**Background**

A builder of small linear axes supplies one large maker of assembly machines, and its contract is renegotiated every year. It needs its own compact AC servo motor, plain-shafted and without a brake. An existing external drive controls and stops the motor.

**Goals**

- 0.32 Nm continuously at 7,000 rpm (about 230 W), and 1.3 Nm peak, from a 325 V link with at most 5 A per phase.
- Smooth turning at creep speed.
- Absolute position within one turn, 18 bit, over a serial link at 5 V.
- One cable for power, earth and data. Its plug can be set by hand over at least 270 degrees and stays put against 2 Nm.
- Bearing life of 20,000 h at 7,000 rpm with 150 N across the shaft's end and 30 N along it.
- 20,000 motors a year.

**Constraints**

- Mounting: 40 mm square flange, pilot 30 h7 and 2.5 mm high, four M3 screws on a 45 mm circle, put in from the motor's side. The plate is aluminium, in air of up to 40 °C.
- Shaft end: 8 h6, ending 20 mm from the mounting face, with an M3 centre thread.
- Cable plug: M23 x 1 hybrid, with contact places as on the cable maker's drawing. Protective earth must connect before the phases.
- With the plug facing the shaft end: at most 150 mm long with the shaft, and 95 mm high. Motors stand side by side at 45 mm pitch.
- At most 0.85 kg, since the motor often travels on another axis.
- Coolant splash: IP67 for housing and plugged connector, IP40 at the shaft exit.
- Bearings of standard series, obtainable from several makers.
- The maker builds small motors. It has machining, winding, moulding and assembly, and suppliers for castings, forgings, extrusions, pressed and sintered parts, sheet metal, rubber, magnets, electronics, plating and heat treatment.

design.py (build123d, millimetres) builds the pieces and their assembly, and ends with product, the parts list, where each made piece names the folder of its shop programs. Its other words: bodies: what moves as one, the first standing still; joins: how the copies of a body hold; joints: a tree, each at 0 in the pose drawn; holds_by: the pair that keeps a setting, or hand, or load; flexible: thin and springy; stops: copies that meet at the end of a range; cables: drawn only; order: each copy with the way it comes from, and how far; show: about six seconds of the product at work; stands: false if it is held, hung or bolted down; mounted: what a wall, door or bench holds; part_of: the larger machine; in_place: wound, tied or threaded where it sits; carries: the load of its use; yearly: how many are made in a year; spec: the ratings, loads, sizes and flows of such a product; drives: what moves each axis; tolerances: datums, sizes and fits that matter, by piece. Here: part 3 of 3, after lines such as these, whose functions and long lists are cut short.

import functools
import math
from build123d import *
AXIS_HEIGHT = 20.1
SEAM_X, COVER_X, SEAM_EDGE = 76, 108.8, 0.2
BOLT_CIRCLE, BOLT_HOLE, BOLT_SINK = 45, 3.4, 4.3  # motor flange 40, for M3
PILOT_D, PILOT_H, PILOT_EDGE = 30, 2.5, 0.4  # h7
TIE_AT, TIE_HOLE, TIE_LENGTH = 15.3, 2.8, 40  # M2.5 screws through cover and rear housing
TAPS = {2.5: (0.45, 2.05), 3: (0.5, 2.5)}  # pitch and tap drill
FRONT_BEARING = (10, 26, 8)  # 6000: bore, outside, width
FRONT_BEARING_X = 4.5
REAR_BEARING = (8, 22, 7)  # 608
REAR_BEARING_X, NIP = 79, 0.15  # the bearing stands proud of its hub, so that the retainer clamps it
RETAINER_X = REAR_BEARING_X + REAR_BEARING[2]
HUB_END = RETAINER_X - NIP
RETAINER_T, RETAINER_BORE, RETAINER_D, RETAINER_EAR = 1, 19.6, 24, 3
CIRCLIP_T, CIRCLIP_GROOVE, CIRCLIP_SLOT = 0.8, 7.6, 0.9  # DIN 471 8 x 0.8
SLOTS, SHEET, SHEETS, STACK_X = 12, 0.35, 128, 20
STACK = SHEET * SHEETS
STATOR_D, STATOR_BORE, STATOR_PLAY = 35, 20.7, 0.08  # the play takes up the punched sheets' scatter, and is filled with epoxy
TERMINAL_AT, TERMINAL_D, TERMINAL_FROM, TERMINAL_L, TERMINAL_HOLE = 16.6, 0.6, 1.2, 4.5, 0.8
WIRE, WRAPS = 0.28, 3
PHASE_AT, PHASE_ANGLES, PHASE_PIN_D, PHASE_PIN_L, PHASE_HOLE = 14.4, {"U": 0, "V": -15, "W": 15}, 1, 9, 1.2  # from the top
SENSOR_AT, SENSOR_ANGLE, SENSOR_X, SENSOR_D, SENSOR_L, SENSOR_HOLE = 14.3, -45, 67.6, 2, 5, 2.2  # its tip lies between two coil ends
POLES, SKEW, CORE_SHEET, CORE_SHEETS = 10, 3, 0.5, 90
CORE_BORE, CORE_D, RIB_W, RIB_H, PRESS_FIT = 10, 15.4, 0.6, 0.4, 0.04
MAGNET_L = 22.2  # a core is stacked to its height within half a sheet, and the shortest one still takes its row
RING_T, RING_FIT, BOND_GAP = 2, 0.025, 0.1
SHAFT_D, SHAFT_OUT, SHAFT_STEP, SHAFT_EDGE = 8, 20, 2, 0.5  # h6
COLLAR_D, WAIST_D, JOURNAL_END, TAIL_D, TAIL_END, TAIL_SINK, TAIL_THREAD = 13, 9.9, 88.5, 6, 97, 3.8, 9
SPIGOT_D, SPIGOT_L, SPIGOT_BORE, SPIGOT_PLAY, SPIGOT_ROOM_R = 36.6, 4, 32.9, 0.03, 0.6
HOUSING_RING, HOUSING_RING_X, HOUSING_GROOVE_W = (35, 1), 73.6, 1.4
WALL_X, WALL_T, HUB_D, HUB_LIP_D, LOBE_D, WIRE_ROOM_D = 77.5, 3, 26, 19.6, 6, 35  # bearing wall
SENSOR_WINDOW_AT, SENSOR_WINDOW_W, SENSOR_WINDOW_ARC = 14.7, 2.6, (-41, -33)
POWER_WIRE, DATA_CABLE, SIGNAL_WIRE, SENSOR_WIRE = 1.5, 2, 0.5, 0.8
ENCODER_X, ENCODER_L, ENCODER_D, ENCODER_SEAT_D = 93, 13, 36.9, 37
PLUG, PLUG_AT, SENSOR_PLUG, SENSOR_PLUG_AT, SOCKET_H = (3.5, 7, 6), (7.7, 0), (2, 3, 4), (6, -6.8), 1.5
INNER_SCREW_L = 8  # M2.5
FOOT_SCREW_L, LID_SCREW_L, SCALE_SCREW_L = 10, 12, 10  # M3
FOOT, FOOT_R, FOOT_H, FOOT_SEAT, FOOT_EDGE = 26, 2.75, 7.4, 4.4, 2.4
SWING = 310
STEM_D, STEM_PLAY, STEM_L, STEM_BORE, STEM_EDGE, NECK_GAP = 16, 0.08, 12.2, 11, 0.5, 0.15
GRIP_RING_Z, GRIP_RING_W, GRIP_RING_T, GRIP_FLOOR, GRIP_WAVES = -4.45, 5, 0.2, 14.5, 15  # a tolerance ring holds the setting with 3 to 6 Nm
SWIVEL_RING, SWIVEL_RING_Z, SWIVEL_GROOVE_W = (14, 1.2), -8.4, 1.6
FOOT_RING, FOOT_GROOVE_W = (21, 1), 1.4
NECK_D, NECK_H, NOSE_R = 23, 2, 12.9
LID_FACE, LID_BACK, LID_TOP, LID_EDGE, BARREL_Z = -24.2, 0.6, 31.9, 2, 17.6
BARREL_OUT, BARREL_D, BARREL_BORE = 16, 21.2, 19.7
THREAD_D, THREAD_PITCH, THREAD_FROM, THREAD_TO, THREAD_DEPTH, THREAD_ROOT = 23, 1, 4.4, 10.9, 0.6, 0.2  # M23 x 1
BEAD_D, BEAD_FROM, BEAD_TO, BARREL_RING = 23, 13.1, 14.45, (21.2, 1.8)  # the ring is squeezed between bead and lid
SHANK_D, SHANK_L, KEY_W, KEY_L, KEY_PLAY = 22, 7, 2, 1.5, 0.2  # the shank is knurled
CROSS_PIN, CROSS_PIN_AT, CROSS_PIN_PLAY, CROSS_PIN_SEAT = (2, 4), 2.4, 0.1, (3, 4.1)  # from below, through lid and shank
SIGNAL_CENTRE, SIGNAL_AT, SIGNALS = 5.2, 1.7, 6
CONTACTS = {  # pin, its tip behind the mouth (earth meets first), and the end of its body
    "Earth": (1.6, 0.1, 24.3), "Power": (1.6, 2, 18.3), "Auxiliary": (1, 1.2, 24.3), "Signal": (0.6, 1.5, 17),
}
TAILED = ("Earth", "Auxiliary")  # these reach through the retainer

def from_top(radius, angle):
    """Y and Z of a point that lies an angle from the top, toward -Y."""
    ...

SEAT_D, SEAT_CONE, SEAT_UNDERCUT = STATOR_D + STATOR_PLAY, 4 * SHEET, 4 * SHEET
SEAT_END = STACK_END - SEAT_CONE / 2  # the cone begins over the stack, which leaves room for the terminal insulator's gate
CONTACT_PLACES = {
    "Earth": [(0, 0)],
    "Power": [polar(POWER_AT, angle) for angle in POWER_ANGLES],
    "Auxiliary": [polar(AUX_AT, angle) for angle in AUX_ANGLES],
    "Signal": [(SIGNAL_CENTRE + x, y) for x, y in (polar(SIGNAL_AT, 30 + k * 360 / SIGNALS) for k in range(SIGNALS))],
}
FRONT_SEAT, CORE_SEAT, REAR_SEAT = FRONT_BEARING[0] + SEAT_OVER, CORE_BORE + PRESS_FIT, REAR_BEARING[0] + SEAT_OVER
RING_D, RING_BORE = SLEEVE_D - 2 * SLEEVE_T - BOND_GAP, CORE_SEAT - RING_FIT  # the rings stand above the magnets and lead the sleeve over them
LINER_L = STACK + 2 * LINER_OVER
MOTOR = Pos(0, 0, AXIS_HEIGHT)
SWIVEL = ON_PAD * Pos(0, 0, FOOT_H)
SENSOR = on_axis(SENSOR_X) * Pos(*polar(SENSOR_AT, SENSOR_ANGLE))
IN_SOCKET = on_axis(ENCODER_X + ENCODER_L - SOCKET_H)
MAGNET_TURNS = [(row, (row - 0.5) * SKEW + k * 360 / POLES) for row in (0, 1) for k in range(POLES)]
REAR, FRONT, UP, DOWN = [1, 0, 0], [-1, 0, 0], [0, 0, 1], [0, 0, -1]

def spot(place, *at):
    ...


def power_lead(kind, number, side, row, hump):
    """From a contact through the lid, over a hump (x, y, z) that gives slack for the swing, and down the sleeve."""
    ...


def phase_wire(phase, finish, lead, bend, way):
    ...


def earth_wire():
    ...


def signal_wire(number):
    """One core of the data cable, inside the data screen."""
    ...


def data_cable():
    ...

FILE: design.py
def sensor_wire(side):
    aside = side * (SENSOR_WIRE / 2 + 0.05)
    window = from_top(SENSOR_WINDOW_AT, sum(SENSOR_WINDOW_ARC) / 2)
    return {"d": SENSOR_WIRE, "finish": "red plastic", "through": [
        ["stator", spot(SENSOR, 0, -aside, SENSOR_L), REAR],
        *(["stator", spot(MOTOR, x, window[0] + aside, window[1]), REAR] for x in (WALL_X + 0.5, WALL_X + WALL_T + 2)),
        ["stator", spot(MOTOR, 88.5, 6.8 + aside, 14), [1, -0.3, 0.9]],
        ["stator", spot(MOTOR, ENCODER_X + 1.5, 6.2 + aside, 18.3), REAR],
        ["stator", spot(MOTOR, ENCODER_X + ENCODER_L - 2, 6.5 + aside, 13.6), [1, 0, -0.6]],
        ["stator", spot(IN_SOCKET, SENSOR_PLUG_AT[0] + SENSOR_PLUG[0] / 2, SENSOR_PLUG_AT[1] - aside, SENSOR_PLUG[2] - 0.6), DOWN],
    ]}


# ---------------------------------------------------------------- Product

def copies(name, count):
    return [f"{name}-{k + 1}" for k in range(count)]


def put(names, way, travel):
    return {"put": [names] if isinstance(names, str) else names, "from": way, "travel": travel}


def bonded_stack(sheets):
    return [{"put": sheets[:1]}, *[put(sheet, REAR, 2) for sheet in sheets[1:]]]


def fit(x, diameter, size):
    """A round face about the motor's axis, and its band."""
    return {"at": [x, diameter / 2, 0], "size": size}


def level(x, radius, place):
    """A face across the motor's axis, and how closely it lies."""
    return {"at": [x, 0, -radius], "place": place}


def made(folder, material, finish):
    return {"folder": folder, "material": material, "finish": finish}


def torx_screw(name, d, length, grams):
    thread = {"male": True, "d": d, "pitch": TAPS[d][0], "from": [0, 0, 0], "to": [0, 0, -length]}
    return {"bought": f"{name} M{d}x{length}, A2, thread lock", "material": "stainless steel", "finish": "stainless steel", "grams": grams, "threads": [thread]}


def o_ring(bore, cord):
    return {"bought": f"ORING {bore}x{cord}", "material": "rubber FKM", "finish": "black rubber"}


def crimp_contact(kind, amps, grams):
    return {"bought": f"turned crimp pin contact {CONTACTS[kind][0]} mm, {amps} A", "material": "brass, plated", "finish": "nickel", "grams": grams}


STATOR_SHEETS, ROTOR_SHEETS = copies("Stator lamination", SHEETS), copies("Rotor lamination", CORE_SHEETS)
COILS, LINERS, MAGNETS, RINGS = copies("Stator coil", SLOTS), copies("Slot liner", SLOTS), copies("Rotor magnet", 2 * POLES), copies("Balance ring", 2)
TERMINALS, PHASE_PINS, PHASE_SOCKETS = copies("Terminal pin", 2 * SLOTS), copies("Phase pin", 3), copies("Phase socket", 3)
PINS = [name for kind in ("Power", *TAILED) for name in copies(f"{kind} contact", len(CONTACT_PLACES[kind]))]
SIGNAL_PINS, INSULATORS = copies("Signal contact", SIGNALS), ["End insulator-1", "Terminal insulator-1"]
ENCODER = "inductive absolute encoder 37 x 13, 18 bit, serial link, 5 V 0.1 A"
PLATED = "#cfd0d2 satin nickel"

product = {
    "name": "Compact AC servo motor, 40 mm flange",
    "yearly": 20000,
    "part_of": "linear axis",
    "stands": False,
    "mounted": ["Front housing-1"],
    "pieces": {
        "Front housing": made("front_housing", "aluminium A380", "aluminium"),
        "Rear housing": made("rear_housing", "aluminium A380", "aluminium"),
        "End cover": made("end_cover", "aluminium A380", "aluminium"),
        "Cover seal": made("cover_seal", "rubber FKM", "black rubber"),
        "Phase plug": made("phase_plug", "PBT-GF30 V0", "black plastic"),
        "Stator lamination": made("stator_lamination", "electrical steel M270-35A", "steel"),
        "Slot liner": {**made("slot_liner", "PET", "white plastic"), "flexible": True},  # a class F laminate of polyester film and fleece
        "End insulator": made("end_insulator", "PBT-GF30 V0", "black plastic"),
        "Terminal insulator": made("terminal_insulator", "PBT-GF30 V0", "black plastic"),
        "Interconnection board": made("interconnection_board", "FR4", "green"),
        "Shaft": made("shaft", "steel C45", "bright steel"),
        "Rotor lamination": made("rotor_lamination", "electrical steel M400-50A", "steel"),
        "Balance ring": made("balance_ring", "brass C360", "brass"),
        "Rotor sleeve": made("rotor_sleeve", "stainless steel 304", "stainless steel"),
        "Bearing retainer": made("bearing_retainer", "galvanised steel DX51D", "zinc steel"),
        "Connector foot": made("connector_foot", "zinc", PLATED),
        "Connector elbow": made("connector_elbow", "zinc", PLATED),
        "Elbow lid": made("elbow_lid", "zinc", PLATED),
        "Lid seal": made("lid_seal", "rubber FKM", "black rubber"),
        "Threaded barrel": made("threaded_barrel", "brass C360", PLATED),
        "Contact insert": made("contact_insert", "PA6 V0", "black plastic"),
        "Contact retainer": made("contact_retainer", "PA6-GF30 V0", "black plastic"),
        "Screen sleeve": made("screen_sleeve", "nickel silver", "nickel"),
        "Earth spring": {**made("earth_spring", "phosphor bronze", "tinned"), "flexible": True},
        "Stator coil": {"bought": f"enamelled copper winding wire {WIRE} mm, class 200, 60 turns", "material": "copper", "finish": "copper", "grams": 3.5},
        "Stator potting": {"bought": "filled epoxy potting resin, class F, 1 W/mK", "material": "epoxy resin", "finish": "black plastic", "grams": 14},
        "Terminal pin": {"bought": f"barbed terminal pin {TERMINAL_D} x {TERMINAL_L}, 5 A", "material": "phosphor bronze, tinned", "finish": "tinned", "grams": 0.011},
        "Phase pin": {"bought": f"board pin contact {PHASE_PIN_D} x {PHASE_PIN_L}, 7 A", "material": "brass, plated", "finish": "nickel", "grams": 0.06},
        "Phase socket": {"bought": f"turned crimp socket contact {PHASE_PIN_D} mm, 7 A", "material": "brass, plated", "finish": "nickel", "grams": 0.15},
        "Rotor magnet": {"bought": f"neodymium arc magnet N45SH, {MAGNET_L} long, ground to 0.03", "material": "neodymium", "finish": "nickel", "grams": 1.3},
        "Thermistor": {"bought": "thermistor NTC 10k, to 200 C, head and leads with reinforced insulation, 4 kV", "material": "ceramic", "finish": "blue plastic", "grams": 0.05},
        "Front bearing inner ring": {"bought": "BEARING 6000"},
        "Front bearing outer ring": {"bought": "BEARING 6000"},
        "Rear bearing inner ring": {"bought": "BEARING 608"},
        "Rear bearing outer ring": {"bought": "BEARING 608"},
        "Wave washer": {"bought": "wave spring washer for bearing 6000, 25.6 x 21.4 x 0.3, 40 N", "material": "spring steel", "finish": "bright steel", "grams": 0.365, "flexible": True},
        "Circlip": {"bought": "shaft circlip DIN 471 8 x 0.8, groove 7.6 x 0.9", "material": "spring steel", "finish": "blackened spring steel", "grams": 0.235, "flexible": True},
        "Swivel snap ring": {"bought": "flat wire snap ring for a bore 16, 17 x 1.2 x 1", "material": "spring steel", "finish": "zinc steel", "grams": 0.43, "flexible": True},
        "Tolerance ring": {"bought": "tolerance ring, spring waves outward, BN 16 x 5", "material": "stainless spring steel 301", "finish": "stainless steel", "grams": 0.45, "flexible": True},
        "Encoder housing": {"bought": ENCODER, "material": "aluminium", "finish": "aluminium", "grams": 8},
        "Encoder electronics": {"bought": ENCODER, "material": "FR4", "finish": "green", "grams": 6},
        "Encoder scale": {"bought": ENCODER, "material": "stainless steel", "finish": "stainless steel", "grams": 6},
        "Encoder plug": {"bought": "keyed board plug, 6 ways and screen, 1 A", "material": "PA66", "finish": "white plastic", "grams": 0.2},
        "Thermistor plug": {"bought": "keyed board plug, 2 ways, 1 A", "material": "PA66", "finish": "white plastic", "grams": 0.03},
        "Earth tag": {"bought": "crimp ring terminal M2.5, 0.5 mm2", "material": "brass, tinned", "finish": "tinned", "grams": 0.17},
        "Earth lock washer": {"bought": "serrated lock washer DIN 6798 A 2.7, for M2.5", "material": "spring steel", "finish": "zinc steel", "grams": 0.05},
        "Lead sleeve": {"bought": "silicone-coated glass sleeving, 4 kV, 180 C", "material": "silicone", "finish": "black rubber", "grams": 0.1},
        "Earth contact": crimp_contact("Earth", 15, 0.65),
        "Power contact": crimp_contact("Power", 15, 0.42),
        "Auxiliary contact": crimp_contact("Auxiliary", 7, 0.35),
        "Signal contact": crimp_contact("Signal", 2, 0.1),
        "Data screen": {"bought": "screen sleeve of a 6-way data element, with crimp neck", "material": "brass, plated", "finish": "nickel", "grams": 0.75},
        "Data insulator": {"bought": "insulator of a 6-way data element", "material": "PBT", "finish": "black plastic", "grams": 0.2},
        "Barrel pin": {"bought": f"ISO2338 {CROSS_PIN[0]}x{CROSS_PIN[1]}"},
        "Tie screw": torx_screw("long six-lobe screw, pan head as ISO 14583,", 2.5, TIE_LENGTH, 1.6),
        "Foot screw": torx_screw("six-lobe slotted cheese head screw", 3, FOOT_SCREW_L, 0.85),
        "Lid screw": torx_screw("six-lobe pan head screw ISO 14583", 3, LID_SCREW_L, 0.95),
        "Retainer screw, thread lock": {"bought": f"ISO4762 M2.5x{INNER_SCREW_L}"},
        "Encoder screw, thread lock": {"bought": f"ISO4762 M2.5x{INNER_SCREW_L}"},
        "Earth screw": {"bought": f"ISO4762 M2.5x{INNER_SCREW_L}"},
        "Scale screw, thread lock": {"bought": f"ISO4762 M3x{SCALE_SCREW_L}"},
        "Housing O-ring": o_ring(*HOUSING_RING),
        "Foot O-ring": o_ring(*FOOT_RING),
        "Swivel O-ring": o_ring(*SWIVEL_RING),
        "Barrel O-ring": o_ring(*BARREL_RING),
    },
    "bodies": {
        "stator": ["Front housing-1"],
        "rotor": ["Shaft-1", *ROTOR_SHEETS, *MAGNETS, *RINGS, "Rotor sleeve-1", "Front bearing inner ring-1", "Rear bearing inner ring-1",
                  "Circlip-1", "Encoder scale-1", "Scale screw, thread lock-1"],
        "connector": ["Connector elbow-1", "Swivel O-ring-1", "Tolerance ring-1", "Swivel snap ring-1", "Lid seal-1", "Elbow lid-1", *copies("Lid screw", 2),
                      "Threaded barrel-1", "Barrel pin-1", "Barrel O-ring-1", "Contact insert-1", "Contact retainer-1", "Screen sleeve-1", *PINS,
                      "Earth spring-1", "Data screen-1", "Data insulator-1", *SIGNAL_PINS, "Lead sleeve-1"],
    },
    "joins": [
        *[[a, b, "glue"] for sheets in (STATOR_SHEETS, ROTOR_SHEETS) for a, b in zip(sheets, sheets[1:])],  # baked bonding varnish
        # Class F epoxy, cured hot while the potting's mandrel holds the stator's bore true to the bearing seat. The stack stands on a shoulder, and its prongs key it.
        *[[sheet, "Front housing-1", "glue"] for sheet in STATOR_SHEETS[round(SEAT_UNDERCUT / SHEET):round((SEAT_END - STACK_X) / SHEET)]],
        *[[part, "Stator potting-1", "glue"] for part in ("Front housing-1", *INSULATORS, *LINERS, *COILS, "Interconnection board-1", "Thermistor-1")],
        *[[coil, insulator, "tie"] for coil in COILS for insulator in INSULATORS],  # wound tight round tooth and insulators
        *[[pin, "Terminal insulator-1", "press"] for pin in TERMINALS],
        *[[COILS[k // 2], pin, "tie"] for k, pin in enumerate(TERMINALS)],  # wrapped by the winder, then dip-soldered
        *[[pin, "Interconnection board-1", "solder"] for pin in (*TERMINALS, *PHASE_PINS)],
        *[[socket, "Phase plug-1", "press"] for socket in PHASE_SOCKETS],  # on its barb
        # The two cores, the rings and both bearings go on with retaining compound too
        *[[part, "Shaft-1", "press"] for part in (*ROTOR_SHEETS, *RINGS, "Front bearing inner ring-1", "Rear bearing inner ring-1")],
        *[["Rotor sleeve-1", part, "glue"] for part in (*MAGNETS, *RINGS)],
        ["Circlip-1", "Shaft-1", "snap"],
        *[[plug, "Encoder electronics-1", "press"] for plug in ("Encoder plug-1", "Thermistor plug-1")],  # latched plugs, which can be pulled again
        ["Swivel snap ring-1", "Connector elbow-1", "snap"], ["Tolerance ring-1", "Connector elbow-1", "snap"],
        ["Lid seal-1", "Connector elbow-1", "glue"],
        ["Threaded barrel-1", "Elbow lid-1", "press"],  # on its knurled shank; the pin locks it when the zinc has crept
        ["Barrel pin-1", "Elbow lid-1", "press"],  # with retaining compound, which seals it
        ["Earth spring-1", "Earth contact-1", "solder"],
        *[[pin, "Data insulator-1", "press"] for pin in SIGNAL_PINS], ["Data screen-1", "Data insulator-1", "crimp"],
    ],
    "joints": [
        {"name": "shaft", "type": "hinge", "on": "stator", "moves": "rotor", "at": [0, 0, AXIS_HEIGHT], "axis": REAR},
        {"name": "swivel", "type": "hinge", "on": "stator", "moves": "connector", "at": spot(SWIVEL, 0, 0, 0), "axis": UP,
         "range": [-SWING / 2, SWING / 2], "holds_by": ["Tolerance ring-1", "Connector foot-1"]},
    ],
    "stops": [{"joint": "swivel", "at": side * SWING / 2, "between": ["Connector elbow-1", "Connector foot-1"]} for side in (-1, 1)],
    "drives": [{"joint": "shaft", "by": ["Stator coil-1", "Rotor sleeve-1"], "rated": 0.32, "peak": 1.3, "speed": 7000 * 6, "brake": False}],
    # Rails, both from the drive, through the hybrid connector:
    #   three phases off a 325 V link, 1.05 A rated and 4.5 A peak: power contacts 2 to 4, 0.5 mm2 wires, the phase plug, the board, twelve coils in star;
    #   the drive limits the current and has the fuse
    #   5 V, 0.1 A for the encoder, with its clock and data pairs: the six signal contacts, a cable of three pairs in a braid, the encoder's plug
    # The thermistor has reinforced insulation and a plug of its own on the encoder.
    # Earth runs from the centre contact, which meets first, by a wire to its own screw in the housing, and by the earth spring to the connector's shell.
    # The first power contact and the four auxiliary contacts are spare; a brake version takes its 24 V there. The drive has the stop circuit.
    "cables": [
        phase_wire("U", "brown plastic", power_lead("Power", 2, 1, -1, (-5.3, 1.9, 14.9)), (91.2, 0.4, 19.5), [-0.05, -0.1, -1]),
        phase_wire("V", "black plastic", power_lead("Power", 3, 1, 1, (-5, 3.2, 19)), (92.2, 3, 19.5), [-0.3, 0.3, -1]),
        phase_wire("W", "grey plastic", power_lead("Power", 1, -1, -1, (-5.3, -1.9, 14.9)), (91, -2.4, 18.9), [0, -0.3, -1]),
        earth_wire(), *[signal_wire(k) for k in range(SIGNALS)], data_cable(), sensor_wire(-1), sensor_wire(1),
    ],
    "order": [
        # The motor is built round its shaft, which stands in the press's nest: each press fit bears straight on the shaft's other end.
        {"put": ["Shaft-1"]}, put(RINGS[0], REAR, 81),
        {"group": "front core", "steps": bonded_stack(ROTOR_SHEETS[:CORE_SHEETS // 2])}, put("@front core", REAR, 79),
        {"group": "rear core", "steps": bonded_stack(ROTOR_SHEETS[CORE_SHEETS // 2:])}, put("@rear core", REAR, 57),
        put(RINGS[1], REAR, 36),
        *[put(magnet, [0, *from_top(1, turn)], 4) for magnet, (_, turn) in zip(MAGNETS, MAGNET_TURNS)],
        put("Rotor sleeve-1", REAR, 80), put(["Front bearing inner ring-1", "Front bearing outer ring-1"], FRONT, 35),
        put("Wave washer-1", REAR, 86),
        {"group": "stator", "steps": [
            {"put": ["Front housing-1"]},
            {"group": "wound stator", "steps": [
                *bonded_stack(STATOR_SHEETS),
                put(LINERS, REAR, LINER_L + 1), put("End insulator-1", FRONT, 5),
                {"group": "terminals", "steps": [{"put": ["Terminal insulator-1"]}, put(TERMINALS, REAR, 4)]}, put("@terminals", REAR, 5),
                {"put": COILS, "in_place": "wound"},
                {"group": "board", "steps": [{"put": ["Interconnection board-1"]}, put(PHASE_PINS, REAR, 3)]}, put("@board", REAR, 5),
                put("Thermistor-1", REAR, 5),
            ]},
            put("@wound stator", REAR, 65), {"put": ["Stator potting-1"], "in_place": "poured"},
        ]},
        put("@stator", REAR, 102),  # on a guide, against the magnets' side pull
        # The connector's head is built and tested with its leads and their plugs, and these go down the foot before it.
        {"group": "rear housing", "steps": [
            {"put": ["Rear housing-1"]}, put("Housing O-ring-1", FRONT, 10),
            {"group": "foot", "steps": [{"put": ["Connector foot-1"]}, put("Foot O-ring-1", DOWN, 5)]},
            put("@foot", UP, 10), put(copies("Foot screw", 4), UP, 16),
            {"group": "head", "steps": [
                {"put": ["Connector elbow-1"]}, put("Tolerance ring-1", DOWN, 12), put("Swivel O-ring-1", DOWN, 6), put("Swivel snap ring-1", DOWN, 4),
                put("Lid seal-1", [-0.7, 0, 0.7], 8),
                put("Lead sleeve-1", UP, 32),  # it goes down the swivel on the lid's leads
                {"group": "lid", "steps": [
                    {"put": ["Elbow lid-1"]},
                    {"group": "barrel", "steps": [
                        {"put": ["Threaded barrel-1"]}, put("Barrel O-ring-1", REAR, 10),
                        {"group": "insert", "steps": [
                            {"put": ["Contact insert-1"]}, put(PINS, REAR, 26),
                            {"group": "data element", "steps": [{"put": ["Data insulator-1"]}, put(SIGNAL_PINS, REAR, 16), put("Data screen-1", REAR, 15)]},
                            put("@data element", REAR, 25), put("Screen sleeve-1", REAR, 26), put("Contact retainer-1", REAR, 12), put("Earth spring-1", REAR, 5),
                        ]},
                        put("@insert", REAR, 30),
                    ]},
                    put("@barrel", FRONT, 19), put("Barrel pin-1", DOWN, 7),
                ]},
                {"put": ["@lid"], "path": [[0, 0, 2], [-14, 0, 24]]},  # it meets its seal face on
                put(copies("Lid screw", 2), UP, 17),
            ]},
            put("@head", UP, 18),
        ]},
        put("@rear housing", REAR, 52),
        put(["Rear bearing inner ring-1", "Rear bearing outer ring-1"], REAR, 32), put("Circlip-1", REAR, 26),
        {"group": "phase plug", "steps": [{"put": ["Phase plug-1"]}, put(PHASE_SOCKETS, FRONT, 12)]}, put("@phase plug", REAR, 39),
        put("Bearing retainer-1", REAR, 26), put(copies("Retainer screw, thread lock", 3), REAR, 33),
        put("Earth tag-1", REAR, 26), put("Earth lock washer-1", REAR, 26), put("Earth screw-1", REAR, 33),

        # The scale is clamped at any angle: the rotor is then drawn to phase U, and the offset is stored in the encoder.
        put(["Encoder housing-1", "Encoder electronics-1", "Encoder scale-1"], REAR, 20),
        put([*copies("Encoder screw, thread lock", 2), "Scale screw, thread lock-1"], REAR, 23), put(["Encoder plug-1", "Thermistor plug-1"], REAR, 6),
        {"group": "cover", "steps": [{"put": ["End cover-1"]}, put("Cover seal-1", FRONT, 3)]},
        put("@cover", REAR, 8), put(copies("Tie screw", 4), REAR, 46),
    ],
    "show": [
        {"move": {"swivel": 110}, "seconds": 1},
        {"move": {"swivel": -60}, "seconds": 1.2},
        {"move": {"swivel": 0}, "seconds": 0.6},
        {"move": {"shaft": 1080}, "seconds": 2},
        {"move": {"shaft": 990}, "seconds": 0.4},
        {"move": {"shaft": 360}, "seconds": 1.3},
    ],
    "tolerances": {
        "Front housing": {"general": "ISO 2768-mK", "datums": [[0, PILOT_D / 2 + 2, 0], [-1.5, PILOT_D / 2, 0]], "features": [
            fit(-1.5, PILOT_D, "h7"), fit(FRONT_BEARING_X, FRONT_BEARING[1], "H7"), fit(STACK_X + STACK / 2, SEAT_D, "H7"), fit(HOUSING_RING_X, SPIGOT_D, "H7")]},
        # Lip, hub and shoulder here, and shoulder, groove and end on the shaft, set the nip and keep the encoder's gap within 0.1 of its 0.6.
        "Rear housing": {"general": "ISO 2768-mK", "datums": [[SEAM_X, SPIGOT_D / 2 + 1, 0], [SEAM_X - 1, (SPIGOT_D - SPIGOT_PLAY) / 2, 0]], "features": [
            fit(SEAM_X - 1, SPIGOT_D - SPIGOT_PLAY, "js7"), fit(REAR_BEARING_X + 2, REAR_BEARING[1], "H7"), fit(COVER_X - 4, ENCODER_SEAT_D, "H8"),
            level(REAR_BEARING_X, HUB_LIP_D / 2 + 0.5, 0.02), level(HUB_END, RETAINER_D / 2, 0.02), level(ENCODER_X, ENCODER_SEAT_D / 2 - 0.5, 0.03)]},
        "Shaft": {"general": "ISO 2768-mK", "datums": [[FRONT_BEARING_X, FRONT_SEAT / 2, 0], [REAR_BEARING_X + 2, REAR_SEAT / 2, 0]], "features": [
            fit(-SHAFT_OUT / 2, SHAFT_D, "h6"), fit(FRONT_BEARING_X, FRONT_SEAT, "js5"), fit(STACK_X, CORE_SEAT, "js6"),
            fit(REAR_BEARING_X + 2, REAR_SEAT, "js5"), fit(ENCODER_X, TAIL_D, "h6"),
            level(REAR_BEARING_X, WAIST_D / 2 - 0.3, 0.02), level(RETAINER_X + CIRCLIP_SLOT, CIRCLIP_GROOVE / 2 + 0.1, 0.03), level(TAIL_END, TAIL_D / 2 - 0.6, 0.03)]},
        "Stator lamination": {"features": [{"at": [STATOR_D / 2, 0, SHEET / 2], "size": "js10"}]},
        "Balance ring": {"features": [{"at": [RING_BORE / 2, 0, RING_T / 2], "size": "JS7"}]},
        "Connector foot": {"general": "ISO 2768-mK", "datums": [[0, FOOT / 2 - 0.6, 0], [0, STEM_D / 2, 2]], "features": [{"at": [0, STEM_D / 2, 2], "size": "H8"}]},
        "Connector elbow": {"general": "ISO 2768-mK", "datums": [[0, NECK_D / 2 - 1, NECK_GAP], [0, (STEM_D - STEM_PLAY) / 2, -1]], "features": [
            {"at": [0, (STEM_D - STEM_PLAY) / 2, -1], "size": "js8"}, {"at": [0, GRIP_FLOOR / 2, GRIP_RING_Z], "size": "js9"},
            {"at": [0, SWIVEL_RING[0] / 2, SWIVEL_RING_Z], "size": "js9"}]},
        "Elbow lid": {"general": "ISO 2768-mK", "features": [{"at": [LID_FACE + SHANK_L / 2, SHANK_D / 2, BARREL_Z], "size": "JS7"}]},
        "Threaded barrel": {"general": "ISO 2768-mK", "features": [{"at": [0, (SHANK_D + PRESS_FIT) / 2, BARREL_OUT + 1], "size": "js7"}]},
    },
    "carries": [{"on": ["Shaft-1"], "newtons": 150}],
    "spec": {
        "size": [135, 40, 85],
        "grams": 700,
        "volts": 325, "watts": 230, "rpm": 7000,  # the drive's DC link, and the output at the shaft; the motor draws about 275 W
        "ip": 40,  # at the open shaft exit; housing and plugged connector are sealed
        "mates": [["Front housing-1", f"PCD {BOLT_CIRCLE}"], ["Threaded barrel-1", f"M{THREAD_D}x{THREAD_PITCH}"]],
        # With the preload, the full pull and 150 N across the shaft's end, the front bearing lasts 25,000 h at 7000 rpm and the rear one 23,000 h.
        "loads": [*({"on": "Shaft-1", "newtons": 30, "way": way, "at": [-SHAFT_OUT, 0, AXIS_HEIGHT]} for way in (FRONT, REAR)), {"joint": "shaft", "newton_metres": 1.3}],
    },
}
